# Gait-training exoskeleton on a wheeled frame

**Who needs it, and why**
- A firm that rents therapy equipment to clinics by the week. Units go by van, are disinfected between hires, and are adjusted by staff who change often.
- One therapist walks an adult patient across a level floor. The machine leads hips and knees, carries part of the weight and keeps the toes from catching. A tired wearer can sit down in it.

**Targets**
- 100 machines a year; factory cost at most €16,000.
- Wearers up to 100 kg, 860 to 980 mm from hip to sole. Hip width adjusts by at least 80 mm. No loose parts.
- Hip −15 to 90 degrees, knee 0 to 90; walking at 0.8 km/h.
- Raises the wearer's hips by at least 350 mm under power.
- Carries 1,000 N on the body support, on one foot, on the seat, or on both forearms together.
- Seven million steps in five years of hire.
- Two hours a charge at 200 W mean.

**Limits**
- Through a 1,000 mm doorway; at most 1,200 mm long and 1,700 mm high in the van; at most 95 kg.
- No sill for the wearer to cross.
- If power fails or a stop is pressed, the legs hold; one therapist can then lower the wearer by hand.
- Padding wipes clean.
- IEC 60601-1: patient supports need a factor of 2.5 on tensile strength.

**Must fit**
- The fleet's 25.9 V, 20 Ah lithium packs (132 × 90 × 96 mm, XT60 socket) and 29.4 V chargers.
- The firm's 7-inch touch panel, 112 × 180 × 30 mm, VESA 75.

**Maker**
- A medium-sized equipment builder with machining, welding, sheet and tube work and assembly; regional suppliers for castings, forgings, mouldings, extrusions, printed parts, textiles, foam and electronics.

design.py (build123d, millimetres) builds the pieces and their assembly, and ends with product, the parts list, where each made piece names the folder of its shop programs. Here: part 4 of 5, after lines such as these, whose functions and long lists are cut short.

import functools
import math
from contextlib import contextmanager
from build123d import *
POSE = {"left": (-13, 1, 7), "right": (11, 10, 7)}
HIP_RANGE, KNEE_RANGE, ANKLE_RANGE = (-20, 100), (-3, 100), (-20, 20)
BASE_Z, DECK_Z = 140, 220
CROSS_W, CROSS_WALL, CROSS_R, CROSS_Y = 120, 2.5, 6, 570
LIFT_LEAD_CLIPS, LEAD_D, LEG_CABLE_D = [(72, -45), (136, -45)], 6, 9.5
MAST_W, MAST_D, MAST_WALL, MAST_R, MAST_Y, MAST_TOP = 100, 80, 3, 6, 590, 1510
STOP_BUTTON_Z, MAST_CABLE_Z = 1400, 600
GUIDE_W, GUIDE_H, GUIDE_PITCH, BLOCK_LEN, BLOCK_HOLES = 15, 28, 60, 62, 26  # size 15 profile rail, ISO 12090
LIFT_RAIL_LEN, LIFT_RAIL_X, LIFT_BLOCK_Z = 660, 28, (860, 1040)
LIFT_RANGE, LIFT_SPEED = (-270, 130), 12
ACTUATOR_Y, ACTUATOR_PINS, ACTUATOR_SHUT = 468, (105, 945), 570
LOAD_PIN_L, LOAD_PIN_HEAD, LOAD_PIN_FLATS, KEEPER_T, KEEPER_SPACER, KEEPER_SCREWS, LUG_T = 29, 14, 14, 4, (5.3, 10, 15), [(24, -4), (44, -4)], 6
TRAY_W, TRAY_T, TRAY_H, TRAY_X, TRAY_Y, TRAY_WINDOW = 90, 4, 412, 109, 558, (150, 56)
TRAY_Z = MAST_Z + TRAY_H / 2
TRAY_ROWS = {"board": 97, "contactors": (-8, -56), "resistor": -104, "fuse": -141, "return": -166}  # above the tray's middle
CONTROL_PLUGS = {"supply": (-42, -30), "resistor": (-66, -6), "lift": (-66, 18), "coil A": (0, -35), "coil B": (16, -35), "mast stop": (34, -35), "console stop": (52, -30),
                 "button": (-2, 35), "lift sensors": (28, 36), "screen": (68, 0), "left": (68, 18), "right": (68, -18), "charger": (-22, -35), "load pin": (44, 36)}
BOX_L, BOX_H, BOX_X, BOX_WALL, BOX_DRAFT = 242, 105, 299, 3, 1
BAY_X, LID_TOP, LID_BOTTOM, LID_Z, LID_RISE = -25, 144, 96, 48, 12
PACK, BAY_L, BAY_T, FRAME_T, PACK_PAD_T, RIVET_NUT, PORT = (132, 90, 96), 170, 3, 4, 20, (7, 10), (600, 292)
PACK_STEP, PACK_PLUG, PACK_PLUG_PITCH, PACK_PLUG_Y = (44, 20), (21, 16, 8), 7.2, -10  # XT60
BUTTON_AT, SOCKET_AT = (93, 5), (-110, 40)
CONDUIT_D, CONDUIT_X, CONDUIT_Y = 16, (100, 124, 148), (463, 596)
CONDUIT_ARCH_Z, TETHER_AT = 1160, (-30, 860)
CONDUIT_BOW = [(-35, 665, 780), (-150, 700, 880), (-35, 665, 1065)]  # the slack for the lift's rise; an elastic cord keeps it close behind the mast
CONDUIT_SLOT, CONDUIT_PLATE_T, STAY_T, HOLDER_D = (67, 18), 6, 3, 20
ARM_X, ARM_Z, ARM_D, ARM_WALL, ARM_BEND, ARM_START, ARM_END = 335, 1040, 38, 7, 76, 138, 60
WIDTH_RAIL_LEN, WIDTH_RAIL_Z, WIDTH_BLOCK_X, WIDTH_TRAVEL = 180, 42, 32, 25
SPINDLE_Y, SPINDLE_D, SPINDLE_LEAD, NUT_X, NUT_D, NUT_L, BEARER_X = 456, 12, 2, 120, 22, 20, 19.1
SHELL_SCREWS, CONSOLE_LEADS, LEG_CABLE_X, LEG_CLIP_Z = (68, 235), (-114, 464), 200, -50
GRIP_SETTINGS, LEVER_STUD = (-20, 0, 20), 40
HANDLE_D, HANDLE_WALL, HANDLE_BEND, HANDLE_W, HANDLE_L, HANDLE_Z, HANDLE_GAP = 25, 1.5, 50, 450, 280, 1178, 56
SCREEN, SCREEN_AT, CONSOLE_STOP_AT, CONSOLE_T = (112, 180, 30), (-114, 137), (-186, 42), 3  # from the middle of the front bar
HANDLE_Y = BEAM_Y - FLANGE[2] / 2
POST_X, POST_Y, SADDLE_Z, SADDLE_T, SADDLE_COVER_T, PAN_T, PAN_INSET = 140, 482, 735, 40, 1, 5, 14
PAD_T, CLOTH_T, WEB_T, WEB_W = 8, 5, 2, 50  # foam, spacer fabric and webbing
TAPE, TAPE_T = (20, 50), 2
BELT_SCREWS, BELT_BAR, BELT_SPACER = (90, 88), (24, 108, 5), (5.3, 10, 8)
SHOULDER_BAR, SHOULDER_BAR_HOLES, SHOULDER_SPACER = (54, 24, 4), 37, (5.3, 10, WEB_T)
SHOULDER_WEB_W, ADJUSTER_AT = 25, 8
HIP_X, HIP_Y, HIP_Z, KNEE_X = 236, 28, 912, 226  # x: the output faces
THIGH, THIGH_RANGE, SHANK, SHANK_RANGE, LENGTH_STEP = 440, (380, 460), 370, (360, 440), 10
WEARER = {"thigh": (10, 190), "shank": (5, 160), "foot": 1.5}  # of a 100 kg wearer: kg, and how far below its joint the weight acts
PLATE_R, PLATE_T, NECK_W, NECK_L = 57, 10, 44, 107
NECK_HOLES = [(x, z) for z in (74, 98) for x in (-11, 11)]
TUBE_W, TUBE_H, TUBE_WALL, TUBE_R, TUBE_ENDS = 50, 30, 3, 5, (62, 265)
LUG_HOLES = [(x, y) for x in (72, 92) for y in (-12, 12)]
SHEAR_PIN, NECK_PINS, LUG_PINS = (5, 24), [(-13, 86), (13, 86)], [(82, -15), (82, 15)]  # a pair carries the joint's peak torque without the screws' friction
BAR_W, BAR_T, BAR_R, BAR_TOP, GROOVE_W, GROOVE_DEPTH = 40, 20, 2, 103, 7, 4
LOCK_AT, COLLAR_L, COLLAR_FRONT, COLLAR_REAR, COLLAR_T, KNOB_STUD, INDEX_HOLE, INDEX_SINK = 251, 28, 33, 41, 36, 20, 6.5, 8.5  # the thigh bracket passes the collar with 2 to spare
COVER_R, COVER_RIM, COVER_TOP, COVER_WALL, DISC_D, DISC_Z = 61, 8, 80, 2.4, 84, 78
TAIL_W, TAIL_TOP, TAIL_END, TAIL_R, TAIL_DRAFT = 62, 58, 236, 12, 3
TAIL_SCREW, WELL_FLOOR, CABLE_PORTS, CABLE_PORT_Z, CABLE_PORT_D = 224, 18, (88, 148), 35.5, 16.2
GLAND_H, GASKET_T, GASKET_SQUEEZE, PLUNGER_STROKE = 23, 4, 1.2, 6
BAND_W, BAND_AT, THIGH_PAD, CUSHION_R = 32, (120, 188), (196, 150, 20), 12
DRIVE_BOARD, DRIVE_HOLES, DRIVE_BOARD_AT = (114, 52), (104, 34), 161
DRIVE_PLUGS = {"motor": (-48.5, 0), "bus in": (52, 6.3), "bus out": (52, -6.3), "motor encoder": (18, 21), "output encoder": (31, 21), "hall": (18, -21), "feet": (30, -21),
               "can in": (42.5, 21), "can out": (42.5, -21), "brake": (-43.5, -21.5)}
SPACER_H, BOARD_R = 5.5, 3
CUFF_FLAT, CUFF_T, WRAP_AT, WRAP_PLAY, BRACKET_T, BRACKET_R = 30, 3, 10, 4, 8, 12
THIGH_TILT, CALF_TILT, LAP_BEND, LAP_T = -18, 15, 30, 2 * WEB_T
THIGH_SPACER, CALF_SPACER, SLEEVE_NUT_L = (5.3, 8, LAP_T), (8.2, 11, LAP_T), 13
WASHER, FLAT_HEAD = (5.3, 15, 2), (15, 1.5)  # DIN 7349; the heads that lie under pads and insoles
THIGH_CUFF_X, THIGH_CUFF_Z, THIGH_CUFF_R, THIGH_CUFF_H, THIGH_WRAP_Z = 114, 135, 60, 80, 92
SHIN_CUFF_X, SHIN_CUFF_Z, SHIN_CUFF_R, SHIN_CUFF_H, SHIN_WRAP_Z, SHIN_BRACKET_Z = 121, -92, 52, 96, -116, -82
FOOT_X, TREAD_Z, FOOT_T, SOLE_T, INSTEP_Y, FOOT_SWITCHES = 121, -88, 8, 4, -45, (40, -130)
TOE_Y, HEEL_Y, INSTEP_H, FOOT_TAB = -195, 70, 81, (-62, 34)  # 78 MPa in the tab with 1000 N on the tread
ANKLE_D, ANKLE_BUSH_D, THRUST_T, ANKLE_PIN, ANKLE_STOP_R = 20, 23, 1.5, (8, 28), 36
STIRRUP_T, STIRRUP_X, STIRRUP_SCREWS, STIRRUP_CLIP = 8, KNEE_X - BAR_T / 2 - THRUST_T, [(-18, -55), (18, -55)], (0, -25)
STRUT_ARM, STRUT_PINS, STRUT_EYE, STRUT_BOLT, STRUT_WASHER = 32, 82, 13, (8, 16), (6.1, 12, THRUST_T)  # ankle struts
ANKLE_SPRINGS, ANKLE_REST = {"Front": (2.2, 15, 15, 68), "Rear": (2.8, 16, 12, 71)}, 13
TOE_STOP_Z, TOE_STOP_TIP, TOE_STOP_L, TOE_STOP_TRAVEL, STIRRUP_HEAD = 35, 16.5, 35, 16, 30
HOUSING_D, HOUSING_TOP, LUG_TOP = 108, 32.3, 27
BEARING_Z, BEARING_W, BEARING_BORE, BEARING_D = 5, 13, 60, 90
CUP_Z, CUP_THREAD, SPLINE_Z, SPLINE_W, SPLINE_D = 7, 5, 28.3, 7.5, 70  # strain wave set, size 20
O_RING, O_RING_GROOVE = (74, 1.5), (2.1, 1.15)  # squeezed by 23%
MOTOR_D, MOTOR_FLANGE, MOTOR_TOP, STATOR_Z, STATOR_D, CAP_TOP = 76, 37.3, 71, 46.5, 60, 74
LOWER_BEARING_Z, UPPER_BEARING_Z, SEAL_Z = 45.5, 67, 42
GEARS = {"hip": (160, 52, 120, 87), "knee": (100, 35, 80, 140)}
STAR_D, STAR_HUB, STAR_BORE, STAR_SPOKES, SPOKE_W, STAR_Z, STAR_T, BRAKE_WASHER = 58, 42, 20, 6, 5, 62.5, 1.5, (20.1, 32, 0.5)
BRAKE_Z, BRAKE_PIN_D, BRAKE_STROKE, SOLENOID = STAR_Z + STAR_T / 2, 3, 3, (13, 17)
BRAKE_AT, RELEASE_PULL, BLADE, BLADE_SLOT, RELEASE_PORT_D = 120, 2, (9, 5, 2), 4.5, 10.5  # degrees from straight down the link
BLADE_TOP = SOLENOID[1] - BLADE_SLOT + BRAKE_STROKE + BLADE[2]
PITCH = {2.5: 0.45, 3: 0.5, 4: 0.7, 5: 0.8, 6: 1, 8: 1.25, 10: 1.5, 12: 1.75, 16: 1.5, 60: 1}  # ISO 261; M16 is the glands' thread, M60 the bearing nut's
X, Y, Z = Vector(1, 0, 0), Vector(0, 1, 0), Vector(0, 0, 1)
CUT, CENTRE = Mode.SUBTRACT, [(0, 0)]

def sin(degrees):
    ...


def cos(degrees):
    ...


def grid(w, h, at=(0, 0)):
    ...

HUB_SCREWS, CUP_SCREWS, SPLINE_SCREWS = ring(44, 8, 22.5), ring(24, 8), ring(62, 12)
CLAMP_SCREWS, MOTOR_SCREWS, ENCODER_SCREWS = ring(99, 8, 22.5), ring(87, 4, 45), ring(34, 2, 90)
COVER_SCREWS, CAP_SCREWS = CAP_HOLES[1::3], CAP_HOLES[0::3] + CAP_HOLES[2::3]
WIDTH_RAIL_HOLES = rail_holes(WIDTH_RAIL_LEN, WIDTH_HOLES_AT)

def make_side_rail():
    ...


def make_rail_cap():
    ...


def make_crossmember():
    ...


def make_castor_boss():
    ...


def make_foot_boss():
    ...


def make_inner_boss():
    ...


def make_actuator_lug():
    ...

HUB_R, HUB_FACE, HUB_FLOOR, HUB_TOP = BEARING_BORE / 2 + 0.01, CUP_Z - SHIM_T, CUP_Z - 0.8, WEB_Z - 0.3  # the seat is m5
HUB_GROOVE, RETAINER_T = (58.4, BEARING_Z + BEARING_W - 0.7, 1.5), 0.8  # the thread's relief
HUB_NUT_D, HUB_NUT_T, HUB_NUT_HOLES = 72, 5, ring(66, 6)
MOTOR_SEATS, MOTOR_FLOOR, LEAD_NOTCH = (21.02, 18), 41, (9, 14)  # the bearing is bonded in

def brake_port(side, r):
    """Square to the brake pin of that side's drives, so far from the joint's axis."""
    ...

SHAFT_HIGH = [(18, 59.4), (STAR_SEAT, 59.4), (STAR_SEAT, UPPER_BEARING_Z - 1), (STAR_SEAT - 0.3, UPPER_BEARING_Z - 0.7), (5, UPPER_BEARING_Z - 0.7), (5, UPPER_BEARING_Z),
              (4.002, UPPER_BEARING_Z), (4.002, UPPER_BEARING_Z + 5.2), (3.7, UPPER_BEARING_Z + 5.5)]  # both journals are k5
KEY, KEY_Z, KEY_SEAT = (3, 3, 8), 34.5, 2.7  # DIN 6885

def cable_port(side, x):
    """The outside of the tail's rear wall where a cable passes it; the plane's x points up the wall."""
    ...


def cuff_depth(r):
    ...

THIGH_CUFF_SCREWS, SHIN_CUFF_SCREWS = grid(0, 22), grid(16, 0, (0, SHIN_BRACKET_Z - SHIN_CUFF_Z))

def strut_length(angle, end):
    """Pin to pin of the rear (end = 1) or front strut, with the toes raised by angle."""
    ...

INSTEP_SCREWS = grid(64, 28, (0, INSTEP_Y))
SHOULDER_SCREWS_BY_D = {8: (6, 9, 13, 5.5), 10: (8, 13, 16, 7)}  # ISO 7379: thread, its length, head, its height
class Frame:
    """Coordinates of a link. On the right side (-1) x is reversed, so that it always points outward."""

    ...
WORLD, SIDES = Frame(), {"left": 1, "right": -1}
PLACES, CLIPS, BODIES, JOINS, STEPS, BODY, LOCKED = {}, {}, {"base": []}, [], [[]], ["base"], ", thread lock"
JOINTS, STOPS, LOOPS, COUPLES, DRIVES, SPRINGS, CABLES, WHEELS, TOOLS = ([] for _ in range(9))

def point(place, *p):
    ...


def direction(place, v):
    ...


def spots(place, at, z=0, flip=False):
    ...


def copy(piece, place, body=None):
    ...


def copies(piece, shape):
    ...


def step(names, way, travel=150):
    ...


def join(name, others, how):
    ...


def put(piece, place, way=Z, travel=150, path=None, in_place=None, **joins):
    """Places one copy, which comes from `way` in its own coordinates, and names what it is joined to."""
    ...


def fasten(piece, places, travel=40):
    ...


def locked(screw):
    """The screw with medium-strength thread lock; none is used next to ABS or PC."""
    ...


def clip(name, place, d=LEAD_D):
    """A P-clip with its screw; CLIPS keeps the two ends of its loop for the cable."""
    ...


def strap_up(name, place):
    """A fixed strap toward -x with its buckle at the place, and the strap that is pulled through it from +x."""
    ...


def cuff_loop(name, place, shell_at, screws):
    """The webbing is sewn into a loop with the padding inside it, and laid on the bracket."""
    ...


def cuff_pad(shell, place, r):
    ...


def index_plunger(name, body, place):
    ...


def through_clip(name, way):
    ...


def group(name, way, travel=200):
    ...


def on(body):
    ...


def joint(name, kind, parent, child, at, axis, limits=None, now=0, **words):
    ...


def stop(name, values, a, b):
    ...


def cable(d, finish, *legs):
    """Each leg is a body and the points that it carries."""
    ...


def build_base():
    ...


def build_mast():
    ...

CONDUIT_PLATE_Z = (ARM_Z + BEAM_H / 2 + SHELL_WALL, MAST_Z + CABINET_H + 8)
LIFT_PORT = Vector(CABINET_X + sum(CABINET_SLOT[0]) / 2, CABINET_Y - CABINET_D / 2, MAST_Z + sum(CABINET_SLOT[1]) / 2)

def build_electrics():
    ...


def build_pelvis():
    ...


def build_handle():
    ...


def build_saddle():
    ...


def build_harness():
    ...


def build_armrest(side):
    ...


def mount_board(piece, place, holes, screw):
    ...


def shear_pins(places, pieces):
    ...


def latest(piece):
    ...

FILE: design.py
def ball_bearing(size, place, way, inner, outer):
    names = [copy(f"Bearing {size} inner ring", place, inner), copy(f"Bearing {size} outer ring", place, outer)]
    step(names, direction(place, way), 60)
    return names


GEAR_PIECES = {"hip": ("Hip circular spline", "Hip flexspline", "Hip wave generator"), "knee": ("Circular spline", "Flexspline", "Wave generator")}


def build_drive(side, name, upper, lower, above, below, x, limits, now, axis):
    """One joint: the housing rides on the lower link, and the output plate belongs to the upper one."""
    at, held = below((x, 0, 0), X, -Z), above((x, 0, 0), X, -Z)

    def level(z, frame=at):
        return frame * Pos(0, 0, z)
    title, out = f"{side} {name}", direction(at, Z)
    rotor, brake, clutch = (f"{title} {part}" for part in ("rotor", "brake", "star"))
    (ratio, rated, peak, speed), (spline, flexspline, generator) = GEARS[name], GEAR_PIECES[name]
    housing = put("Joint housing", at)
    with on(upper), group(f"{title} output", -out):
        hub = put("Output hub", held)
        put("Output encoder ring", level(1), -Z, glue=hub)
        rings = [copy("Crossed roller bearing inner ring", level(BEARING_Z)), copy("Crossed roller bearing outer ring", level(BEARING_Z), lower)]
        step(rings, out)
        join(rings[0], hub, "press")
        put("Bearing nut", level(BEARING_Z + BEARING_W, held))  # with thread lock
        put("Friction shim", level(HUB_FACE, held))  # the cup's eight screws hold 140 N m without it, and over 400 with it
        cup = put(flexspline, level(CUP_Z, held))
        put("Cup clamp ring", level(CUP_Z + 4.3, held))
        fasten(locked("Cap screw M5x16"), spots(held, CUP_SCREWS, CUP_Z + 6.8))
    clamp = put("Bearing clamp ring", level(BEARING_Z - 4), -Z)
    fasten(locked("Countersunk screw M4x12"), spots(at, CLAMP_SCREWS, BEARING_Z - 4, True))
    put("Output encoder head", level(BEARING_Z - 4), -Z, glue=housing)
    put(spline, level(SPLINE_Z))
    fasten(locked("Cap screw M3x12"), spots(at, SPLINE_SCREWS, SPLINE_Z + SPLINE_W))
    put("Housing seal", level(HOUSING_TOP - O_RING_GROOVE[1] / 2))
    with group(f"{title} motor", out):
        case = put("Motor housing", at)
        put("Shaft seal", level(SEAL_Z), press=case)
        stator = put("Motor stator", level(STATOR_Z), glue=case)
        with on(rotor):
            with group(rotor, out):
                shaft = put("Rotor shaft", at)
                magnets = put("Motor rotor", level(STATOR_Z - 2), -Z, glue=shaft)
                inner, outer = ball_bearing(6801, level(LOWER_BEARING_Z), -Z, rotor, lower)  # pressed on by its inner ring
                join(inner, shaft, "press")
                put("Brake spring", level(SHAFT_HIGH[0][1]), travel=30)
                washer = put("Brake washer", level(STAR_Z - BRAKE_WASHER[2]), travel=30)
                with on(clutch):
                    star = put("Brake star", level(STAR_Z), travel=30)
                put("Brake washer", level(STAR_Z + STAR_T), travel=30)
                put("Brake retaining ring", level(STAR_Z + STAR_T + BRAKE_WASHER[2]), travel=30, snap=shaft)
                join(ball_bearing(688, level(UPPER_BEARING_Z), Z, rotor, lower)[0], shaft, "press")
                put("Encoder magnet", level(SHAFT_HIGH[-1][1] - 2), glue=shaft)
                put("Parallel key", at * Plane((0, KEY_SEAT, KEY_Z), Z, Y).location, press=shaft)
            join(outer, case, "glue")
            cam = put(generator, level(SPLINE_Z), -Z)
            put("Shaft end washer", level(SPLINE_Z - 1.5), -Z)
            fasten(locked("Cap screw M3x6"), spots(at, CENTRE, SPLINE_Z - 1.5, True))
        solenoid = at * brake_port(SIDES[side], MOTOR_D / 2).location
        step([copy("Brake solenoid", solenoid), copy("Brake pin", solenoid, brake)], direction(solenoid, Z), 30)
        put("Bearing wave spring", level(UPPER_BEARING_Z + 5))
        put("Motor cap", at)
        fasten(locked("Countersunk screw M3x8"), spots(at, CAP_SCREWS, CAP_TOP))
        put("Motor encoder", level(CAP_TOP))
        fasten(locked("Button screw M3x5"), spots(at, ENCODER_SCREWS, CAP_TOP + 1.6))
    fasten(locked("Cap screw M4x10"), spots(at, MOTOR_SCREWS, MOTOR_FLANGE), 50)
    with group(f"{title} tube", -out):
        tube = put("Link tube", at)
        plug = put("Link plug", at, -X, glue=tube)
        put("Lock collar", at * Pos(LOCK_AT, 0, 0) * Rot(0, 0, 90 * SIDES[side]), -SIDES[side] * Y, glue=tube)
        put("Slide liner", at, X, glue=tube)
    fasten(locked("Cap screw M6x25"), spots(at, LUG_HOLES, LUG_TOP))
    shear_pins(spots(at, LUG_PINS, LUG_TOP), [housing, tube, plug])
    put("Cover gasket", at, -Z, 50, glue=[housing, tube])
    mount_board("Drive board", at * Pos(DRIVE_BOARD_AT, 0, TUBE_H / 2), DRIVE_HOLES, "Cap screw M3x10")
    with on(upper):
        plate = put(f"{name.title()} plate", above((x - PLATE_T / 2, 0, 0), Z, Y), SIDES[side] * Y)
        fasten(locked("Cap screw M5x16"), spots(held, HUB_SCREWS, -PLATE_T, True))
    with group(f"{title} cover", out):
        put(f"{side.title()} joint cover", at)
        for port in CABLE_PORTS:
            gland = at * cable_port(SIDES[side], port).location * Rot(0, 0, 90)
            put("Cable gland", gland, travel=20)
            put("Gland nut", gland * Pos(0, 0, -COVER_WALL - 4), path=[direction(gland, -Z) * 18, -out * 60])
    put("Cover disc", level(DISC_Z))
    fasten("Button screw M3x12", spots(at, COVER_SCREWS, DISC_Z + 1))
    fasten("Button screw M3x6", spots(at, [(TAIL_SCREW, 0)], WELL_FLOOR), 60)
    with on(brake):
        put("Brake release knob", solenoid * Pos(0, 0, BLADE_TOP), travel=20)
    joint(title, "hinge", upper, lower, at.position, axis, limits, now)
    joint(rotor, "hinge", lower, rotor, at.position, axis)
    joint(brake, "turn-slide", lower, brake, solenoid.position, direction(solenoid, Z), range={"slide": [-BRAKE_STROKE, RELEASE_PULL], "turn": [0, 90]},
          after={f"{brake}.slide": RELEASE_PULL})
    joint(clutch, "hinge", rotor, clutch, level(STAR_Z).position, axis, holds_by=[washer, star])
    stop(title, [v - now for v in limits], clamp, plate)
    COUPLES.append({"follows": rotor, "drive": title, "ratio": ratio, "between": [cam, cup], "unit": True})
    DRIVES.append({"joint": title, "by": [stator, magnets], "rated": rated, "peak": peak, "speed": speed, "brake": True})
    coil = tuple(brake_port(SIDES[side], MOTOR_D / 2 + 8).from_local_coords((SOLENOID[0] / 2, 0)))
    round_motor = [(-44, 16, 61), (-40, -24, 60), (-15, -44, 54)] if side == "left" else [(0, -47, 57)]
    for d, finish, plug, run in (
            (4, "black rubber", "motor", [(28.5, 1.5, 59.3), (42, 1.5, 59.3), (50, 1, 54), (62, 0, 45), (100, 0, 45)]),
            (2, "grey plastic", "hall", [(28.5, -2.5, 59.3), (42, -2.5, 59.3), (50, -4, 54), (62, -8, 44), (160, -16, 43)]),
            (2, "grey plastic", "motor encoder", [(9, 0, 76.4), (25, 0, 75.6), (37, 0, 75.4), (43, 2, 72.5), (50, 6, 58), (62, 8, 44), (160, 12, 43)]),
            (2, "blue plastic", "brake", [coil, *round_motor, (20, -42, 48), (48, -22, 46), (70, -13, 46), (100, -14, 44)]),
            (2, "grey plastic", "output encoder", [(0, 50, 5), (0, 50, 33), (8, 49.5, 44), (35, 36, 46), (60, 16, 44), (172, 16, 46)])):
        cable(d, finish, (lower, *[point(at, *p) for p in run], *into_plug(at, plug)))


def fitting(x, end, *heights):
    """Points on the axis of a conduit's fitting, on the pelvis unit (0) or the cabinet (1)."""
    return [(x, CONDUIT_Y[end], CONDUIT_PLATE_Z[end] + CONDUIT_PLATE_T + z) for z in heights]


def into_plug(drive, name):
    """The last two points of a lead to a drive board."""
    x, y = DRIVE_PLUGS[name]
    face = TUBE_H / 2 + SPACER_H + 1.6
    return [point(drive, DRIVE_BOARD_AT + x - 2, 0.95 * y, face + 15), point(drive, DRIVE_BOARD_AT + x, y, face + 3)]

def build_slider(side, name, link, x, length, lengths):
    """The bar that slides in a link's tube. The plunger sets its length; the knob presses it against the liner's rear wall, and so takes out the play."""
    title, at, knob_at = f"{side} {name}", link((x, 0, -length), Z, Y), link((x, GROOVE_DEPTH - BAR_W / 2 - KNOB_STUD, -LOCK_AT), -Y)
    with on(f"{title} bar"):
        bar = put(f"{name.title()} bar", at, -Z, 200)
    with on(f"{title} knob"):
        knob = put("Star knob", knob_at, travel=40)
    pin = index_plunger(f"{title} pin", title, link((x, COLLAR_REAR, -LOCK_AT), Y))
    joint(f"{title} knob", "screw", title, f"{title} knob", knob_at.position, link.way(-Y), (0, 180), pitch=PITCH[6])
    joint(f"{title} length", "slide", title, f"{title} bar", link.point(x, 0, -LOCK_AT), link.way(-Z), lengths, length, holds_by=[pin, bar],
          after={f"{title} knob": 180, f"{title} pin": PLUNGER_STROKE})
    stop(f"{title} length", [v - length for v in lengths], knob, bar)


def build_foot(side, shin, angle):
    upper, body, foot = f"{side} shank bar", f"{side} foot", shin.swung(0, 0, angle)
    put("Ankle bush", shin((KNEE_X - BAR_T / 2, 0, 0), -X), travel=30, press=latest("Shank bar"))
    pin = put("Ankle stop pin", shin((KNEE_X + BAR_T / 2 - 1, 0, ANKLE_STOP_R), -X), travel=40, press=latest("Shank bar"))
    yoke = shin((KNEE_X - BAR_T / 2, 0, STRUT_PINS), -X)
    put("Strut yoke", yoke, travel=30)
    fasten(locked("Button screw M5x20"), spots(yoke, grid(20, 0), STIRRUP_T))
    with on(body):
        with group(body, foot.way(-X)):
            flat = Frame(1, foot.place)((foot.side * FOOT_X, 0, TREAD_Z))
            plate = put(f"{side.title()} foot plate", foot((FOOT_X, 0, TREAD_Z - FOOT_T)))
            stirrup = put("Stirrup", foot((STIRRUP_X - STIRRUP_T / 2, 0, 0), Z, Y), -foot.side * Y)
            fasten(locked("Button screw M8x16"), [foot((STIRRUP_X - STIRRUP_T - FOOT_T, y, z), -X) for y, z in STIRRUP_SCREWS])
            clip(body, foot((STIRRUP_X - STIRRUP_T, *STIRRUP_CLIP), -X, -Z))
            put("Sole", flat * Pos(0, 0, -FOOT_T - SOLE_T), -Z, glue=plate)
            put("Insole", flat * Pos(0, 0, SOLE_T / 2) * Rot(0, 90 - 90 * foot.side, 0), foot.side * Z, glue=plate)
            for y in FOOT_SWITCHES:
                put("Foot switch", flat * Pos(0, y), glue=plate)
            straps = strap_up("Instep", foot((FOOT_X, INSTEP_Y, TREAD_Z + INSTEP_H)))
            fasten(locked("Flat head screw M5x8"), spots(flat, INSTEP_SCREWS, WEB_T), 20)
            put("Heel strap", flat * Plane((0, 76, 27), X, -Y).location, -Z, sew=straps)
        put("Thrust washer", foot((KNEE_X + BAR_T / 2, 0, 0), X), travel=30)
        put("Ankle shaft", foot((STIRRUP_X, 0, 0), X), travel=60)
        put(locked("Button screw M10x20"), foot((STIRRUP_X - STIRRUP_T, 0, 0), -X), travel=30)
        put("Nut M5", foot((STIRRUP_X - STIRRUP_T / 2, STIRRUP_HEAD, TOE_STOP_Z), Y, Z), travel=20)  # it locks the stop screw
    toe_stop, head = f"{side} toe stop", foot((STIRRUP_X - STIRRUP_T / 2, TOE_STOP_TIP + TOE_STOP_L, TOE_STOP_Z), Y)
    with on(toe_stop):
        put("Cap screw M5x35", head, travel=40)
    joint(toe_stop, "screw", body, toe_stop, head.position, foot.way(-Y), (0, 360 * TOE_STOP_TRAVEL / PITCH[5]), pitch=PITCH[5])
    stop(f"{side} ankle", [v - angle for v in ANKLE_RANGE], pin, stirrup)
    joint(f"{side} ankle", "hinge", upper, body, foot.point(KNEE_X, 0, 0), -X, ANKLE_RANGE, angle, holds_by="load")  # the wearer's foot moves it against the two springs
    TOOLS.append({"on": plate, "at": foot.point(FOOT_X, INSTEP_Y, TREAD_Z), "payload_kg": WEARER["foot"]})
    for end, s in (("front", -1), ("rear", 1)):
        name, x = f"{side} {end} strut", KNEE_X + (STRUT_BOLT[1] - BAR_T) / 2
        high, low = shin.point(x, s * STRUT_ARM, STRUT_PINS), foot.point(x, s * STRUT_ARM, 0)
        along, out = (low - high).normalized(), foot.way(X)
        with on(body):
            put("Strut washer", foot((STIRRUP_X, s * STRUT_ARM, 0), X), travel=30)
        with group(name, out, 60):
            with on(f"{name} sleeve"):
                sleeve = put("Strut sleeve", Plane(high, out, along).location)
                spring = put(f"{end.title()} ankle spring", Plane(high + along * STRUT_EYE, out, along).location)
            with on(f"{name} rod"):
                rod = put("Strut rod", Plane(low, out, -along).location, -Z)
        put(locked("Shoulder screw 8x16"), shin((x + STRUT_BOLT[1] / 2, s * STRUT_ARM, STRUT_PINS), X), travel=40)
        with on(body):
            put(locked("Shoulder screw 8x16"), foot((x + STRUT_BOLT[1] / 2, s * STRUT_ARM, 0), X), travel=40)
        joint(f"{name} pivot", "hinge", upper, f"{name} sleeve", high, X)
        joint(name, "slide", f"{name} sleeve", f"{name} rod", high, along, [strut_length(ANKLE_RANGE[1], k) for k in (-1, 1)], strut_length(angle, s))
        LOOPS.append({"between": [f"{name} rod", body], "at": low, "axis": X})
        SPRINGS.append({"copy": spring, "from": [f"{name} sleeve", high + along * STRUT_EYE], "to": [f"{name} rod", low - along * STRUT_EYE]})
    return foot


def build_leg(side):
    s, (hip_angle, knee_angle, ankle_angle) = SIDES[side], POSE[side]
    arm, thigh_body, knee_body, shank_body = (f"{side} {name}" for name in ("arm", "thigh", "thigh bar", "shank"))
    pelvis = Frame(s, Pos(0, HIP_Y, HIP_Z))
    thigh = pelvis.swung(0, 0, hip_angle)
    knee = thigh.swung(0, -THIGH, 0)
    shank = knee.swung(0, 0, -knee_angle)
    shin = shank.swung(0, -SHANK, 0)
    with on(thigh_body), group(thigh_body, -Z):
        build_drive(side, "hip", arm, thigh_body, pelvis, thigh, HIP_X, HIP_RANGE, hip_angle, -X)
        build_slider(side, "thigh", thigh, HIP_X, THIGH, THIGH_RANGE)
        bands = [put("Thigh band", thigh((HIP_X + TAIL_TOP + WEB_T, 0, -z), -X), in_place="wound", tie=f"{side.title()} joint cover-1") for z in BAND_AT]
    with on(arm):
        fasten(locked("Button screw M6x20"), [pelvis((HIP_X - PLATE_T, y, z), -X) for y, z in NECK_HOLES], 30)
        shear_pins([pelvis((HIP_X - PLATE_T, y, z), -X) for y, z in NECK_PINS], [latest("Hip plate"), latest("Hip bracket")])
    with on(thigh_body):
        put("Thigh pad", thigh((HIP_X - TUBE_H / 2 - 2 * WEB_T - 0.1, 0, -120), -X, -Z), travel=25, glue=bands)
    with on(shank_body), group(shank_body, knee.way(-Z)):
        build_drive(side, "knee", knee_body, shank_body, knee, shank, KNEE_X, KNEE_RANGE, knee_angle, X)
        build_slider(side, "shank", shank, KNEE_X, SHANK, SHANK_RANGE)
        with on(f"{side} shank bar"):
            foot = build_foot(side, shin, ankle_angle)
        inner, depth = KNEE_X - TUBE_H / 2, cuff_depth(SHIN_CUFF_R)
        put("Shin bracket", shank((inner, 0, SHIN_BRACKET_Z), -X, -Y))
        fasten(locked("Button screw M6x20"), [shank((inner - BRACKET_T, y, -z), -X) for z, y in LUG_HOLES])
        shell_at = Frame(1, shank.place)((s * SHIN_CUFF_X, -depth, SHIN_CUFF_Z), Y, -X)
        behind = depth + WRAP_PLAY + CLOTH_T + WEB_T
        cuff_loop("Calf", shank.swung(0, SHIN_WRAP_Z, CALF_TILT)((SHIN_CUFF_X, behind, 0), Y, -s * X), shell_at, SHIN_CUFF_SCREWS)
        shell = put("Shin shell", shell_at, Y, 130)
        fasten("Sleeve nut", spots(shell_at, SHIN_CUFF_SCREWS, CUFF_T))
        fasten("Large washer", spots(shell_at, SHIN_CUFF_SCREWS, -LAP_T - BRACKET_T, True))
        fasten("Button screw M5x12", spots(shell_at, SHIN_CUFF_SCREWS, -LAP_T - BRACKET_T - WASHER[2], True))
        cuff_pad(shell, shell_at, SHIN_CUFF_R)
        TOOLS.append({"on": shell, "at": shank.point(SHIN_CUFF_X, 0, -WEARER["shank"][1]), "payload_kg": WEARER["shank"][0]})
    with on(knee_body):
        inner, depth = KNEE_X - PLATE_T, cuff_depth(THIGH_CUFF_R)
        shear_pins([knee((inner, y, z), -X) for y, z in NECK_PINS], [latest("Knee plate"), latest("Thigh bar")])
        put(f"{side.title()} thigh bracket", knee((inner, 0, 0), -X, Y), travel=40)
        fasten(locked("Button screw M6x30"), [knee((inner - BRACKET_T, y, z), -X) for y, z in NECK_HOLES])
        put("Joint pad", knee((inner, 0, 0), -X), travel=8, glue=f"Knee plate-{len(PLACES['Knee plate'])}")
        shell_at, ahead = Frame(1, knee.place)((s * THIGH_CUFF_X, depth, THIGH_CUFF_Z), -Y), -depth - WRAP_PLAY - CLOTH_T - WEB_T
        cuff_loop("Thigh", knee.swung(0, THIGH_WRAP_Z, THIGH_TILT)((THIGH_CUFF_X, ahead, 0), -Y, -s * X), shell_at, THIGH_CUFF_SCREWS)
        shell = put("Thigh shell", shell_at, Y, 130)
        fasten("Flat head screw M5x14", spots(shell_at, THIGH_CUFF_SCREWS, CUFF_T))
        cuff_pad(shell, shell_at, THIGH_CUFF_R)
        TOOLS.append({"on": shell, "at": thigh.point(THIGH_CUFF_X, 0, -WEARER["thigh"][1]), "payload_kg": WEARER["thigh"][0]})
    upper, lower = CABLE_PORTS
    hip_drive, knee_drive = thigh((HIP_X, 0, 0), X, -Z), shank((KNEE_X, 0, 0), X, -Z)

    def run(drive, *points):
        return [point(drive, x, s * y, z) for x, y, z in points]

    def port(x, *depths):
        return [tuple(cable_port(1, x).offset(depth).origin) for depth in depths]
    entering, leaving = [(20, 116, 37), (60, 112, 38), *port(upper, GLAND_H + 28, GLAND_H, -8)], [*port(lower, -8, GLAND_H, GLAND_H + 24), (lower + 34, 106, 38)]
    x, y, turn = CONDUIT_X[1 + s], CONDUIT_Y[0], 3 * LEG_CABLE_D
    across = [(x + s * turn, y, ARM_Z + 38), (s * (LEG_CABLE_X - turn), y, ARM_Z + 38)] if s < 0 else []
    cable(LEG_CABLE_D, "grey plastic", ("pelvis", *fitting(x, 0, 4, -6), *across, (s * LEG_CABLE_X, 466, ARM_Z + 5), *through_clip(f"{side} leg", -Z), (s * LEG_CABLE_X, 466, ARM_Z - 75)),
          (arm, pelvis.point(HIP_X + 14, 335, -105), pelvis.point(HIP_X + 24, 225, 35), pelvis.point(HIP_X + 32, 160, 45)), (thigh_body, *run(hip_drive, *entering)))
    cable(LEG_CABLE_D, "grey plastic", (thigh_body, *run(hip_drive, *leaving, (275, 104, 34))), (knee_body, knee.point(HIP_X + 28, 88, 70)), (shank_body, *run(knee_drive, *entering)))
    for body, drive, gland, way in ((thigh_body, hip_drive, upper, "in"), (thigh_body, hip_drive, lower, "out"), (shank_body, knee_drive, upper, "in")):
        for d, finish, core, aside in ((3, "red plastic", "bus", 1.5), (3, "black plastic", "bus", -1.5), (2.5, "grey plastic", "can", 0)):  # the jacket ends in the gland; the stop lines run with CAN
            cable(d, finish, (body, *run(drive, *port(gland, -8, -15), (gland + 18, 2 + aside, 40), (190, 2 + aside, 46)), *into_plug(drive, f"{core} {way}")))
    heel, toe = through_clip(f"{side} foot", foot.way(-Y))
    bow = (shank_body, *run(knee_drive, *leaving, (270, 98, 28))), (f"{side} shank bar", shin.point(KNEE_X, 92, 20)), (f"{side} foot", heel + foot.way(Y) * 40, heel, toe)
    cable(LEAD_D, "black rubber", *bow)  # its bow is the slack for the longest shank; the jacket ends in the gland, and the cores go on to the board
    cable(2, "grey plastic", (shank_body, *into_plug(knee_drive, "feet")[::-1], *run(knee_drive, (168, -4, 42), *port(lower, -18))), *bow)
    for y in FOOT_SWITCHES:
        lead = [(72, -22, 46), (64, -24, 16), (60, math.copysign(22, y) - 22, 5), (59, 0.75 * y, 3), (53, y, 2), (42, y, 2), (15, y, 2)]
        cable(2.5, "black rubber", (f"{side} foot", toe, *[foot.point(FOOT_X + a, b, TREAD_Z + c) for a, b, c in lead]))


# Supply rails
#   Pack: 25.9 V, 20 Ah, on a keyed plug. Its slow 30 A fuse guards all 2.5 mm2 wires, carries the 22 A of all drives at their rating, and passes 52 A for seconds.
#   The fuse feeds the control board (5 A) and, through both contactors in series, the legs' bus. All returns meet on the bus bar. Each board has its own 15 A fuse.
#   Charger: 29.4 V 4 A, through a 5 A fuse and a diode on the control board, so the socket's pins are dead. The plug of its lead bridges the third pin, which holds both contactors open.
#   Control board, switched by the power button: 5 V 1 A and 3.3 V for the controller, CAN and load pin, 12 V for the lift's gate drivers, 25.9 V 0.5 A for the screen.
#   Stop lines A and B: 25.9 V from the control board's 2 A fuse, each through both stop buttons. A feeds all five gate supplies (0.15 A), B the four brake coils (0.55 A), and each a contactor's coil.
#   Each drive board: 12 V from stop line A for its gate drivers; from the legs' bus 5 V for encoders and Hall sensors, 3.3 V for its controller and CAN.
# Loads and inputs
#   Hip and knee motors, 5.5 A, 13 A peak: the three-phase bridge of their own drive board, by the 4 mm motor lead. Their brakes, 0.14 A: from stop line B to a switch on that board, by a 2 mm lead.
#   Hall sensors with the winding's thermistor, motor and output encoders: three sockets of that board, by 2 mm leads. Heel and toe switches: the knee's board, by a 6 mm cable and 2.5 mm leads.
#   Drive boards: one 9.5 mm hybrid cable a leg (2 x 2.5 mm2, CAN, and 2 x 0.14 mm2 for the stop lines), from the second contactor and the control board through the outer conduits.
#   CAN: one line from knee to knee, ended by a 120 ohm plug in each knee's spare socket. The control board lies in its middle, and has only a weak resistor.
#   Lift actuator, 4 A: the control board's full bridge; it runs only while its key on the screen is held. Load pin: an analogue input of that board, by a 3 mm lead.
#   Braking resistor, 6 A in pulses: from the legs' bus to the control board's clamp, so it stays with the motors when the contactors open, and is dead when the machine is off.
#   Either stop button opens both lines: the contactors drop, all five bridges lose their gate supply, and all brakes close. No processor takes part, and a back-driven motor can feed neither line.
def lay_cables():
    face, rows, (gap, port) = TRAY_Y + TRAY_T, TRAY_ROWS, PORT
    fuse, resistor, bar, board, high, low = (TRAY_Z + z for z in (rows["fuse"], rows["resistor"], rows["return"], rows["board"], *rows["contactors"]))
    a, b, bay, under = TRAY_X + 12, TRAY_X - 12, BOX_X + BAY_X, HANDLE_Z - HANDLE_D / 2
    lift_lead = [(26, ACTUATOR_Y - 6, ACTUATOR_PINS[0] + 45), (40, 484, 165), (42, 503, 205), (47, 503, 234), *through_clip("lift 0", X), *through_clip("lift 1", X), (160, 522, 248),
                 *[LIFT_PORT + Y * y for y in (-10, 10)], (166, 580, 320), (164, 586, board - 100)]

    def plug(name):
        up, across = CONTROL_PLUGS[name]
        high = 12 if name in ("supply", "resistor", "lift", "charger") else 3
        return [(TRAY_X + across, face + 32, board + up - 4), (TRAY_X + across, face + SPACER_H + 1.6 + high, board + up)]

    def from_pack(aside):
        straight = [point(PLACES["Battery plug"][0], math.copysign(PACK_PLUG_PITCH / 2, aside), 0, z) for z in (-7, 16, 42)]
        return [*straight, (196 + aside, 576, 300), (192, gap + aside - 5, port), (181, gap + aside, port - 2), (168, gap + aside, port - 2)]
    for d, finish, *run in (
            (5, "red plastic", *from_pack(-3), (135, 604, fuse + 4), (a, face + 26, fuse)),
            (5, "black plastic", *from_pack(3), (140, 600, bar + 4), (a, face + 16, bar)),
            (5, "red plastic", (b, face + 26, fuse), (b - 8, 606, fuse + 20), (b, 622, low - 25), (b, face + 54, low)),
            (5, "red plastic", (a, face + 54, low), (a, 623, (low + high) / 2), (a, face + 54, high)),
            (4, "red plastic", (b, face + 26, fuse), (72, 596, fuse + 20), (68, 596, board - 90), *plug("supply")),
            (4, "black plastic", (b, face + 16, bar), (70, 590, bar + 14), (63, 590, fuse + 30), (63, 592, board - 90), *plug("supply")),
            (4, "red plastic", (b, face + 54, high), (b + 4, 623, high - 12), (TRAY_X, 625, low), (a, 614, resistor + 8), (a, face + 22, resistor)),
            (3, "white plastic", (a, face + 22, resistor), (146, 594, resistor + 20), (146, 598, board - 90), *plug("resistor")),
            (3, "white plastic", (b, face + 22, resistor), (76, 588, resistor + 20), (76, 592, board - 90), *plug("resistor")),
            (3, "blue plastic", (TRAY_X - 22, 600, low), (79, 600, low + 15), (74, 602, board - 30), *plug("coil A")),
            (3, "blue plastic", (TRAY_X - 22, 604, high), (81, 606, high + 15), (78, 607, board - 15), *plug("coil B")),
            (LEAD_D, "black rubber", *lift_lead[:-2]),  # the jacket ends inside the grommet, and the cores go on to the board
            (2, "grey plastic", *lift_lead[-3:], *plug("lift")),
            (3, "grey plastic", (LOAD_PIN_L / 2 + LOAD_PIN_HEAD, ACTUATOR_Y, ACTUATOR_PINS[0]), (44, 470, 116), (47, 484, 165), (48, 500, 205), (52, 504, 238), *[Vector(p) + Z * 7 for p in lift_lead[4:-2]],
             (169, 575, 325), (169, 586, board), *plug("load pin")),
            (2.5, "black rubber", *lift_lead, (160, 592, board), *plug("lift sensors")),
            (4, "yellow plastic", (0, MAST_Y - 7, STOP_BUTTON_Z), (0, MAST_Y - 22, STOP_BUTTON_Z - 30), (15, 598, MAST_CABLE_Z + 40), (26, gap, MAST_CABLE_Z + 4), (42, gap, MAST_CABLE_Z), (56, gap, MAST_CABLE_Z), (66, gap, MAST_CABLE_Z - 1), *plug("mast stop")),
            (3, "black plastic", (BOX_X + BUTTON_AT[0], CROSS_Y + BUTTON_AT[1], DECK_Z + BOX_H - 28), (372, 606, 280), (345, 619, 268), (205, 619, 268), (190, 601, port + 3), (168, gap - 2, port + 4), (165, 615, port + 40), (165, 612, board - 30), *plug("button")),
            (4, "black plastic", (bay - SOCKET_AT[0], CROSS_Y + CROSS_W / 2 - 19, DECK_Z + SOCKET_AT[1]), (378, 598, 260), (362, 602, 259), (348, 617, 258), (335, 619, 258), (210, 619, 258),
             (196, 613, 274), (189, gap + 3, port + 2), (180, gap + 2, port + 4), (168, gap + 2, port + 4), (158, 620, port + 40), (152, 622, board - 60), (90, 612, board - 36), *plug("charger"))):
        cable(d, finish, ("base", *run))
    r = (CONDUIT_Y[1] - CONDUIT_Y[0]) / 2
    arch = [(CONDUIT_Y[0] + r + r * cos(angle), CONDUIT_ARCH_Z + r * sin(angle)) for angle in range(45, 181, 45)]
    for x, plugs in zip(CONDUIT_X, (["right"], ["screen", "console stop"], ["left"])):
        bow, mouth = [(x + aside, y, z) for aside, y, z in CONDUIT_BOW], fitting(x, 1, -14, 4)
        cable(CONDUIT_D, "black rubber", ("base", *fitting(x, 1, 4, 30), *bow[:2]),
              ("pelvis", bow[2], *[(x, CONDUIT_Y[1], under + z) for z in (-14, 3)], *[(x, y, z) for y, z in arch], *fitting(x, 0, 24, 4)))
        for k in (0, 1, 5, 6):
            CABLES[-1]["through"][k][2] = Z
        for name in plugs:
            cable(3, "grey plastic", ("base", *mouth[::-1], *plug(name)))
        if x != CONDUIT_X[1]:
            stud, lane = (a, a + 30) if x > CONDUIT_X[1] else (b, b - 24)
            cable(3, "red plastic", ("base", (b, face + 54, high), (x, 620, high + 45), (x, 606, board + 50), *mouth))
            cable(3, "black plastic", ("base", (stud, face + 16, bar), (stud, 604, bar + 2), (lane, 620, fuse + 30), (lane, 620, high + 30), (x - 6, 608, board + 40), *mouth))
        else:
            cable(LEAD_D, "black fabric", ("base", *through_clip("tether", Z), bow[1]))  # elastic cord
    (x, y), screen, button = CONSOLE_LEADS, Vector(*SCREEN_AT, under) + Y * HANDLE_Y, Vector(*CONSOLE_STOP_AT, under - 41) + Y * HANDLE_Y
    for aside, *end in ((2, screen + (0, -40, -32), screen + (0, -6, -18), screen), (-2, button + (28, -8, 0), button + X * 10)):
        cable(4, "black rubber", ("pelvis", *fitting(CONDUIT_X[1] + aside, 0, 4, -10), (CONDUIT_X[1] - 16, 452, ARM_Z + 47), (x + 18, 454, ARM_Z + 47),
                                  *[(x + aside, y, ARM_Z + z) for z in (58, 70)], (x + 4 * aside, y + 22, ARM_Z + 86), *end))


def build():
    build_base()
    build_mast()
    build_electrics()
    with on("pelvis"):
        build_pelvis()
    for side in SIDES:
        with on(f"{side} arm"):
            build_armrest(side)
        build_leg(side)
    with on("pelvis"):
        build_handle()
        build_saddle()
        build_harness()
    lay_cables()


# Parts list

def made(material, finish, *names, **words):
    return {name: {"folder": name.lower().replace(" ", "_"), "material": material, "finish": finish, **words} for name in names}


def bought(what, material, finish, grams, *threads, **words):
    return {"bought": what, "material": material, "finish": finish, "grams": grams, **({"threads": threads} if threads else {}), **words}


def thread(male, d, a, b, pitch=None):
    return {"male": male, "d": d, "pitch": pitch or PITCH[d], "from": a, "to": b}


def axial(male, d, z0, z1, pitch=None, at=(0, 0)):
    return thread(male, d, (*at, z0), (*at, z1), pitch)


STEEL, ALLOY, SHEET_ALLOY, HARD_ALLOY = "mild steel S235", "aluminium 6061-T6", "aluminium 5052-H32", "aluminium 7075-T6"
WHITE, BLACK, ANODISED, CLOTH, FOAM, SKIN = "#f4f2ee paint", "#1e1e20 paint", "#202022 anodised aluminium", "#29292c polyurethane paint", "#303034 foam", "#303034 polyurethane paint"
REDUCERS = {"hip": "strain wave reducer set, high-torque cup type with Oldham coupling, size 20, ratio 160, 52 N m rated, 120 N m peak",
            "knee": "strain wave reducer set, cup type with Oldham coupling, size 20, ratio 100, 40 N m rated, 82 N m peak"}
MOTOR = "frameless brushless motor kit, stator 60 x 10, 24 V 120 W, 0.5 N m, with Hall sensors and winding thermistor"
BRAKE = "tubular pull solenoid 13 x 17, 24 V 3 W, nose M8x1, with a sprung 3 mm locking pin, stroke 3, and a tail for manual release with rest position"
ROLLER_BEARING = "crossed roller bearing 60 x 90 x 13, sealed, 24.3 kN"
CASTOR = "twin-wheel medical castor 100, M12 x 20 stem, brake, 100 kg"
ACTUATOR = "electric linear actuator 24 V, 3000 N, 12 mm/s, stroke 400, push only, with load brake, safety nut, manual lowering lever, Hall encoder and end switches"
LEAD_SCREW = f"lead screw Tr{SPINDLE_D} x {SPINDLE_LEAD}, right and left hand, 320 long, with two bronze nuts"
PLUNGER = "spring-loaded indexing plunger with pull knob, M12x1.5, 6 mm pin"
GUIDES = {name: f"profile rail and carriage 15, standard, {length} long, 11.4 kN{holes}"
          for name, length, holes in (("Lift", LIFT_RAIL_LEN, ""), ("Width", WIDTH_RAIL_LEN, f", first hole {WIDTH_RAIL_LEN / 2 + WIDTH_RAIL_HOLES[0]:g} from the end"))}
STANDARDS = {"Cap screw": "ISO4762", "Button screw": "ISO7380", "Countersunk screw": "ISO10642", "Set screw": "ISO4026", "Lock nut": "ISO7040", "Nut": "ISO4032"}

PIECES = {
    **made(STEEL, WHITE, "Side rail", "Rail cap", "Crossmember", "Castor boss", "Foot boss", "Inner boss", "Actuator lug", "Push handle", "Console plate", "Conduit stay"),
    **made("structural steel S355", WHITE, "Arm tube", "Handle flange", "Left slide plate", "Right slide plate", "Left arm brace", "Right arm brace", "Brace cap"),
    **made("structural steel S355", BLACK, "Strut flange", "Back strut", "Saddle hanger", "Shin bracket"),
    **made(ALLOY, WHITE, "Mast", "Mast foot", "Rail seat", "Cabinet"),
    **made(SHEET_ALLOY, WHITE, "Cabinet hatch"),
    **made(HARD_ALLOY, WHITE, "Saddle post"),
    **made(ALLOY, "aluminium", "Lift stop", "Lift plate", "Spindle bearer", "Nut carrier", "Motor housing", "Motor cap", "Link plug", "Cabinet cleat",
           "Conduit plate"),
    **made(ALLOY, ANODISED, "Thumb wheel", "Hip bracket", "Link tube", "Lock collar", "Thigh bar", "Shank bar", "Rest spacer", "Strut yoke", "Back plate",
           "Saddle arm", "Belt bar", "Shoulder bar"),
    **made(HARD_ALLOY, ANODISED, "Arm sleeve", "Joint housing", "Bearing clamp ring", "Hip plate", "Knee plate", "Stirrup"),
    **made(HARD_ALLOY, "aluminium", "Output hub", threads=[axial(True, BEARING_BORE, sum(HUB_GROOVE[1:]), HUB_TOP)]),
    **made(HARD_ALLOY, "aluminium", "Lift lug", "Pelvis beam"),
    **made(SHEET_ALLOY, "aluminium", "Electrics tray", "Battery tray", "Battery frame", "Cover disc"),
    **made(SHEET_ALLOY, ANODISED, "Rating plate", "Forearm trough", "Left thigh bracket", "Right thigh bracket", "Left foot plate", "Right foot plate", "Saddle pan"),
    **made("stainless steel 304", "stainless steel", "Left grip tube", "Right grip tube", "Cup clamp ring", "Saddle shaft", "Saddle dog", "Pin keeper"),
    **made("spring steel", "blackened steel", "Brake star"),
    **made("stainless steel 303", "stainless steel", "Rotor shaft", "Strut rod"),
    **made("steel C45", "blackened steel", "Ankle shaft"),
    **made("brass C360", "brass", "Strut sleeve"),
    **made("PA12", WHITE, "Mast cap", "Cabinet cap", "Battery lid", "Left front shell", "Right front shell", "Left rear shell", "Right rear shell"),
    **made("PC-ABS V0", "#f4f2ee plastic", "Battery box", "Left joint cover", "Right joint cover"),
    **made("PA12", "grey plastic", "Slide liner"),
    **made("ABS", "black plastic", "Thigh shell", "Shin shell"),
    **made("foam", FOAM, "Battery pad", "Cover gasket", "Lid seal", "Saddle cushion"),
    **made("foam", SKIN, "Forearm pad", "Back pad", "Lumbar pad", "Thigh pad", "Joint pad", "Thigh shell pad", "Shin shell pad"),
    **made("fabric", CLOTH, "Waist belt", "Waist band", "Shoulder strap", "Belt flap", "Saddle patch", "Saddle cover", "Thigh wrap", "Calf wrap"),
    **made("fabric", "#18181a fabric", "Waist strap", "Chest strap", "Strap tail", "Thigh band", "Thigh strap", "Instep strap", "Heel strap",
           "Shoulder webbing", "Thigh pull strap", "Calf strap", "Calf pull strap", "Instep pull strap"),
    **made("rubber", "black rubber", "Sole", "Insole", "Slot grommet", "Lift buffer"),
    **made("FR4", "green", "Control board", "Drive board"),
    **made("steel C45", "bright steel", "Bearing nut", threads=[axial(False, BEARING_BORE, 0, HUB_NUT_T)]),
    **{piece: bought(REDUCERS[name], *facts) for name in GEARS
       for piece, facts in zip(GEAR_PIECES[name], (("cast iron", "grey steel", 130), ("alloy steel", "bright steel", 56), ("bearing steel", "bright steel", 84)))},
    "Brake solenoid": bought(BRAKE, "steel", "nickel", 14, axial(True, 8, 0, -7, 1)),
    "Brake pin": bought(BRAKE, "hardened steel", "bright steel", 3, axial(False, 3, BLADE_TOP, BLADE_TOP - 6)),
    "Brake release knob": bought("pull knob 16 with stud M3 x 5, with a nylon locking patch", "steel stud with a pa6 knob", "#f4f2ee plastic", 2, axial(True, 3, 0, -5)),
    "Brake spring": bought("crest-to-crest wave spring 21 x 31, free height 6, 130 N at 2.6", "spring steel", "blackened steel", 3),
    "Brake washer": bought("shim washer 20 x 32 x 0.5, bronze", "phosphor bronze", "bronze", 2),
    "Brake retaining ring": bought("external spiral retaining ring (circlip) for a 20 mm shaft", "spring steel", "blackened steel", 0.8, flexible=True),
    "Load pin": bought(f"load measuring pin 10 x {LOAD_PIN_L}, 5 kN, thread M8, with keeper slots, amplified, 5 V", "stainless steel", "stainless steel", 50, axial(True, 8, -LOAD_PIN_L, -LOAD_PIN_L - 13)),
    "Motor stator": bought(MOTOR, "laminated silicon steel", "copper", 140),
    "Motor rotor": bought(MOTOR, "steel ring with neodymium magnets", "nickel", 54),
    "Crossed roller bearing inner ring": bought(ROLLER_BEARING, "bearing steel", "ground steel", 127),
    "Crossed roller bearing outer ring": bought(ROLLER_BEARING, "bearing steel", "ground steel", 173),
    **{f"Bearing {size} {part} ring": {"bought": f"BEARING {size}"} for size in (688, 6801) for part in ("inner", "outer")},
    "Motor encoder": bought("on-axis magnetic encoder module, 14 bit, SPI, 5 V", "FR4", "green", 4),
    "Encoder magnet": bought("diametric encoder magnet 5 x 2.5", "neodymium", "nickel", 0.4),
    "Output encoder ring": bought("absolute encoder scale ring 68 x 73 x 3.5", "steel", "black", 14),
    "Output encoder head": bought("absolute encoder read head, 18 bit, SPI, 5 V", "epoxy", "black plastic", 3),
    "Shaft seal": bought("rotary shaft lip seal 12 x 18 x 3", "rubber NBR", "black rubber", 1),
    "Bearing wave spring": bought("bearing wave washer 13 x 15.8, free height 1.5", "spring steel", "blackened steel", 0.2),
    "Parallel key": bought("parallel key DIN 6885 A 3 x 3 x 8", "steel C45", "steel", 0.5),
    "Shaft end washer": bought("large washer 3.2 x 12 x 1.5", "steel", "zinc steel", 1),
    **{f"{name} grommet": bought(f"open cable grommet for a {hole} mm hole in {panel} mm sheet", "rubber EPDM", "black rubber", 1.5) for name, hole, panel in (("Large", 20, 2), ("Small", 12.5, 2), ("Shell", 12.5, 3), ("Mast", 12.5, MAST_WALL))},
    "Ankle stop pin": bought("spring pin ISO 8752 8 x 28", "spring steel", "blackened steel", 6),
    "Ankle bush": bought("flanged composite bush 20 x 23 x 21.5, flange 30", "steel, lined with bronze and PTFE", "tin", 18),
    "Thrust washer": bought("plain thrust washer 20 x 36 x 1.5, plastic", "acetal (POM)", "dark grey plastic", 1.5),
    "Friction shim": bought("diamond-coated friction shim for a size 20 flexspline, 0.2 thick", "steel", "nickel", 0.8),
    "Housing seal": {"bought": f"ORING {O_RING[0]}x{O_RING[1]}", "material": "rubber NBR"},
    "Strut washer": bought("hardened support washer 6 x 12 x 1.5", "spring steel", "blackened steel", 1),
    "Large washer": bought("thick washer DIN 7349 5.3 x 15 x 2", "steel", "blackened steel", 2.4),
    "Rivet nut": bought("blind rivet nut M5, knurled, flush head, for a 7 mm hole", "steel", "zinc steel", 1.6, axial(False, 5, 0, RIVET_NUT[1])),
    "Cable clip": bought("nylon cable clamp (P-clip) for 6 mm cable, M4", "PA6", "black plastic", 0.6),
    "Large cable clip": bought("nylon cable clamp (P-clip) for 9.5 mm cable, M4", "PA6", "black plastic", 0.9),
    "Cable gland": bought("cable gland M16x1.5 for 5 to 10 mm cable, IP68", "PA6", "black plastic", 6, axial(True, 16, 0, -7.5)),
    "Gland nut": bought("gland lock nut M16x1.5", "PA6", "black plastic", 1, axial(False, 16, 0, 4)),
    "Conduit fitting": bought("conduit gland M16x1.5 with locking claws, for 16 mm corrugated conduit", "PA6", "black plastic", 5, axial(True, 16, 0, -8)),
    "Conduit holder": bought("snap-in ribbed grommet that grips 16 mm corrugated conduit, for a 20 mm hole in 3 mm sheet", "rubber EPDM", "black rubber", 1.5),
    "Star knob": bought(f"star knob 32 with stud M6 x {KNOB_STUD}, with a nylon locking patch", "steel stud with a pa6 knob", "black plastic", 14, axial(True, 6, 0, -KNOB_STUD)),
    "Sleeve nut": bought(f"flat-head sleeve nut M5, barrel 8 x {SLEEVE_NUT_L}, head 15 x 1.5", "steel", "nickel", 5, axial(False, 5, -SLEEVE_NUT_L, -0.6)),
    **{f"Flat head screw M5x{length}{lock}": bought(f"wafer-head socket screw M5 x {length}, head 15 x 1.5", "steel", "blackened steel", 3, axial(True, 5, 0, -length)) for length, lock in ((8, LOCKED), (14, ""))},
    **{f"{name} spacer": bought("aluminium spacer {} x {} x {}".format(*size), "aluminium", "aluminium", 0.15 * size[2]) for name, size in (
        ("Belt", BELT_SPACER), ("Shoulder", SHOULDER_SPACER), ("Keeper", KEEPER_SPACER), ("Thigh", THIGH_SPACER), ("Calf", CALF_SPACER))},

    "Board spacer": bought("aluminium spacer 3.2 x 6 x 5.5", "aluminium", "aluminium", 0.3),
    "Index plunger body": bought(PLUNGER, "zinc steel", "blackened steel", 16, axial(True, 12, -1, -20, 1.5)),
    "Index plunger pin": bought(PLUNGER, "steel pin, blackened, with a pa6 knob", "black", 16),
    "Flanged bush": bought("flanged plain bush 12 x 14 x 9, flange 20, plastic", "acetal (POM)", "dark grey plastic", 1),
    **{f"{end} ankle spring": bought("compression spring, wire {}, outer {}, {} active coils, free length {}, valve spring wire VDSiCr (EN 10270-2), shot-peened and preset".format(*sizes), "spring steel", "blackened steel", grams)
       for (end, sizes), grams in zip(ANKLE_SPRINGS.items(), (20, 28))},
    **{f"Shoulder screw {d}x{length}{lock}": bought(f"socket shoulder bolt {d} x {length}, thread M{SHOULDER_SCREWS_BY_D[d][0]} x {SHOULDER_SCREWS_BY_D[d][1]}, class 12.9", "alloy steel", "blackened steel", grams,
                                              axial(True, SHOULDER_SCREWS_BY_D[d][0], -length, -length - SHOULDER_SCREWS_BY_D[d][1])) for d, length, grams, lock in ((*STRUT_BOLT, 13, LOCKED), (10, 30, 33, ""))},
    "Spring pin 8x50": bought("spring pin ISO 8752 8 x 50", "spring steel", "blackened steel", 11),
    "Spring pin 8x30": bought("spring pin ISO 8752 8 x 30", "spring steel", "blackened steel", 7),
    "Tube plug": bought("ribbed end cap for 20 x 3 tube", "LDPE", "black plastic", 1.5),
    "Spring pin 5x24": bought("spring pin ISO 8752 5 x 24", "spring steel", "blackened steel", 2.3),
    "Tapping screw": {"bought": "TAPPING 2.9x9.5"},
    "Foot switch": bought("sole pressure switch pad 30 x 4.5, 5 V", "rubber", "grey rubber", 4),
    **{f"{size} buckle{part}": bought(f"push-button cam buckle for {width} mm webbing, {load} kN", "PA6-GF30", "black plastic", grams * width)
       for size, width, load in (("Wide", WEB_W, 2.5), ("Shoulder", SHOULDER_WEB_W, 1.2)) for part, grams in (("", 0.22), (" cam", 0.26))},
    **{f"Narrow buckle{part}": bought("side-release buckle for 20 mm webbing", "pom", "black plastic", 3.5) for part in ("", " plug")},
    "Hook and loop tape": bought("self-adhesive hook and loop tape {} x {}, mated pair".format(*TAPE), "fabric", "black fabric", 1),
    "Pull ring": bought("webbing ring 19 x 25", "pom", "black plastic", 1),
    "Hand grip": bought("hand grip 30 x 126 for 20 mm tube", "rubber", "#46464a rubber", 55),
    "Clamping lever": bought(f"ratchet clamping lever 45 with stud M6 x {LEVER_STUD}", "zinc", "black paint", 39, axial(True, 6, 0, -LEVER_STUD)),
    "Castor stem": bought(CASTOR, "steel", "zinc steel", 90, axial(True, 12, 0, 20)),
    "Castor fork": bought(CASTOR, "PA6-GF30", "#e6e3dc plastic", 190),
    "Castor wheels": bought(CASTOR, "PA6", "#e6e3dc plastic", 200),
    "Castor tyre": bought(CASTOR, "polyurethane", "#6c6c70 plastic", 35),
    **{f"{name} guide rail": bought(GUIDES[name], "bearing steel", "ground steel", round(1.45 * length)) for name, length in (("Lift", LIFT_RAIL_LEN), ("Width", WIDTH_RAIL_LEN))},
    **{f"{name} guide block": bought(GUIDES[name], "bearing steel", "ground steel", 180, *[axial(False, 4, GUIDE_H, GUIDE_H - 5, at=p) for p in grid(BLOCK_HOLES, BLOCK_HOLES)]) for name in GUIDES},
    "Lift actuator housing": bought(ACTUATOR, "aluminium and zinc", "#e8e6e2 paint", 1776),
    "Lift actuator rod": bought(ACTUATOR, "stainless steel", "chrome", 1004),
    "Width lead screw": bought(LEAD_SCREW, "steel", "bright steel", 240),
    "Width nut": bought(LEAD_SCREW, "bronze", "bronze", 47),
    "Emergency stop button": bought("emergency stop button 22 mm, 40 mm head, twist release, 2 NC", "pa6", "red plastic", 50, axial(True, 22, -0.5, -14, 1.5)),
    "Stop button nut": bought("panel nut M22x1.5", "pa6", "grey plastic", 3, axial(False, 22, 0, 6, 1.5)),
    "Power button": bought("latching push switch 19 mm, 36 V 3 A", "stainless steel", "stainless steel", 20, axial(True, 19, -0.5, -12, 1)),
    "Power button nut": bought("panel nut M19x1", "brass", "nickel", 4, axial(False, 19, 0, 3, 1)),
    "Charging socket": bought("round keyed charging connector for a 16 mm panel hole, 3 pins, 60 V 7 A", "zinc", "nickel", 12, axial(True, 16, -0.5, -12, 1)),
    "Charging socket nut": bought("panel nut M16x1", "brass", "nickel", 3, axial(False, 16, 0, 3, 1)),
    "Touch screen": bought("7 inch touch panel computer, 24 V 8 W, CAN, VESA 75", "ABS", "white plastic", 600, *[axial(False, 4, 0, 8, at=p) for p in grid(75, 75)]),
    "Battery pack": bought("lithium-ion battery pack 25.9 V 20 Ah (7S4P 21700), with protection board, thermistor and XT60 socket", "ABS", "blue plastic", 2400),
    "Battery plug": bought("XT60 cable plug, keyed, 60 A", "PA6", "yellow plastic", 4),
    "Contactor": bought("DC contactor 80 A, coil 24 V 3 W", "PBT-GF30", "black plastic", 190),
    "Braking resistor": bought("braking resistor 4.7 ohm 50 W, aluminium housed, with thermal fuse", "aluminium", "aluminium", 45),
    "Fuse holder": bought("MIDI fuse holder with slow fuse 58 V 30 A", "PA6", "black plastic", 45),
    "Return bar": bought("insulated bus bar with two M6 studs, 100 A", "PA6", "black plastic", 30),
}

# The seats that centre the gear; where they are cut in two set-ups, the second is clocked on the first. The wave generator's Oldham coupling takes up the rest
TOLERANCES = {
    "Joint housing": {"datums": [(43, 0, BEARING_Z + BEARING_W), (BEARING_D / 2, 0, 11)],
                      "features": [{"at": (BEARING_D / 2, 0, 11), "size": "H6"}, {"at": (SPLINE_D / 2, 0, 30), "size": "H6", "position": 0.02}]},
    "Output hub": {"datums": [(32, 0, BEARING_Z), (HUB_R, 0, 11)], "features": [{"at": (HUB_R, 0, 11), "size": "js6"}, {"at": (8, 0, 8), "size": "js6", "position": 0.02}]},
    "Motor housing": {"datums": [(42, 0, HOUSING_TOP), (SPLINE_D / 2, 0, 34)],
                      "features": [{"at": (SPLINE_D / 2, 0, 34), "size": "JS6"}, {"at": (MOTOR_SEATS[0] / 2, 0, 48), "size": "H6", "position": 0.02}]},
}

# The gait is worked out from the foot's path, with the hips at one height and the knees a little bent, so the lift stands still in walking.
# The path is the same for every leg length: the heel stays 150 short of the crossmember, and the controller lets it go no further back.
# In swing the toes clear the floor by 20, even if the calf holds the ankle at 0
WALK_LIFT, SQUAT_LIFT, HEEL_STRIKE, STEP, STEP_SECONDS, FLOOR_PLAY, SEATED_FOOT = -14, -44, 260, 75, 0.3, 2, 300
STANCE, SWING = (22, 6, 0, 0, 0, 0, -4, -14), [(-190, 255), (-65, 240), (95, 195), (215, 155)]
SADDLE_WAY = [("saddle pin", PLUNGER_STROKE), ("saddle.turn", 52), ("saddle.slide", POST_X - 16), ("saddle.turn", 90), ("saddle.slide", POST_X), ("saddle pin", 0)]


def posture(left, right, **others):
    return {**{f"{side} {name}": angles[k] - POSE[side][k] for side, angles in (("left", left), ("right", right)) for k, name in enumerate(("hip", "knee", "ankle"))}, **others}


def leg_angles(ahead, high, lift):
    """Hip and knee flexion that bring the ankle so far ahead of the hip, and so high above the floor."""
    drop = HIP_Z + lift - high
    reach = math.hypot(ahead, drop)
    knee = math.degrees(math.acos(min(1, (reach ** 2 - THIGH ** 2 - SHANK ** 2) / (2 * THIGH * SHANK))))
    return math.degrees(math.atan2(ahead, drop) + math.asin(SHANK * sin(knee) / reach)), knee


def planted(ahead, pitch=0, lift=WALK_LIFT):
    """The sole on the floor: flat, rocked back on its heel (pitch > 0), or forward on its toe."""
    edge, sole = -HEEL_Y if pitch > 0 else -TOE_Y, FOOT_T + SOLE_T - TREAD_Z
    hip, knee = leg_angles(ahead + edge * (1 - cos(pitch)) - sole * sin(pitch), sole * cos(pitch) - edge * sin(pitch) + FLOOR_PLAY, lift)
    return hip, knee, pitch - hip + knee


def swinging(ahead, high):
    """The foot in the air, where the ankle's springs hold it."""
    return *leg_angles(ahead, high, WALK_LIFT), ANKLE_REST


def show():
    gait = [planted(HEEL_STRIKE - STEP * k, pitch) for k, pitch in enumerate(STANCE)] + [swinging(*p) for p in SWING]
    half, quarter = len(gait) // 2, len(gait) // 4

    def lowering(start, end, phase, right=(None, None)):
        """In two stages, with the left foot planted as in that phase of the gait."""
        stages = [(lift, planted(HEEL_STRIKE - STEP * phase, STANCE[phase], lift)) for lift in ((start + end) / 2, end)]
        return [{"move": posture(leg, other or leg, lift=lift), "seconds": (start - end) / 2 / LIFT_SPEED, "steady": True} for (lift, leg), other in zip(stages, right)]

    def walking(start, count, rolled):
        """From that phase of the right leg until it stands under the hip; then the left foot is set down beside it."""
        legs = [(gait[(start + k - half) % len(gait)], gait[(start + k) % len(gait)], k) for k in range(1, count + 1)] + [(left, gait[quarter], count) for left in (gait[-2], gait[quarter])]
        return [{"move": posture(left, right, roll=STEP * (rolled + k)), "seconds": STEP_SECONDS, "steady": True} for left, right, k in legs]
    return [*lowering(0, WALK_LIFT, half, (gait[-1], gait[0])), *walking(0, quarter, 0),
            *[{"move": {name: value}, "seconds": 0.2} for name, value in SADDLE_WAY],
            *walking(half + quarter, half, quarter), *lowering(WALK_LIFT, SQUAT_LIFT, quarter)]


if __name__ == "__main__":
    build()
    assembly = Compound(children=[
        *copies("Crossmember", make_crossmember()),  # Crossmember
        *copies("Foot boss", make_foot_boss()),  # Foot boss
        *copies("Inner boss", make_inner_boss()),  # Inner boss
        *copies("Actuator lug", make_actuator_lug()),  # Actuator lug
        *copies("Side rail", make_side_rail()),  # Side rail
        *copies("Castor boss", make_castor_boss()),  # Castor boss
        *copies("Rail cap", make_rail_cap()),  # Rail cap
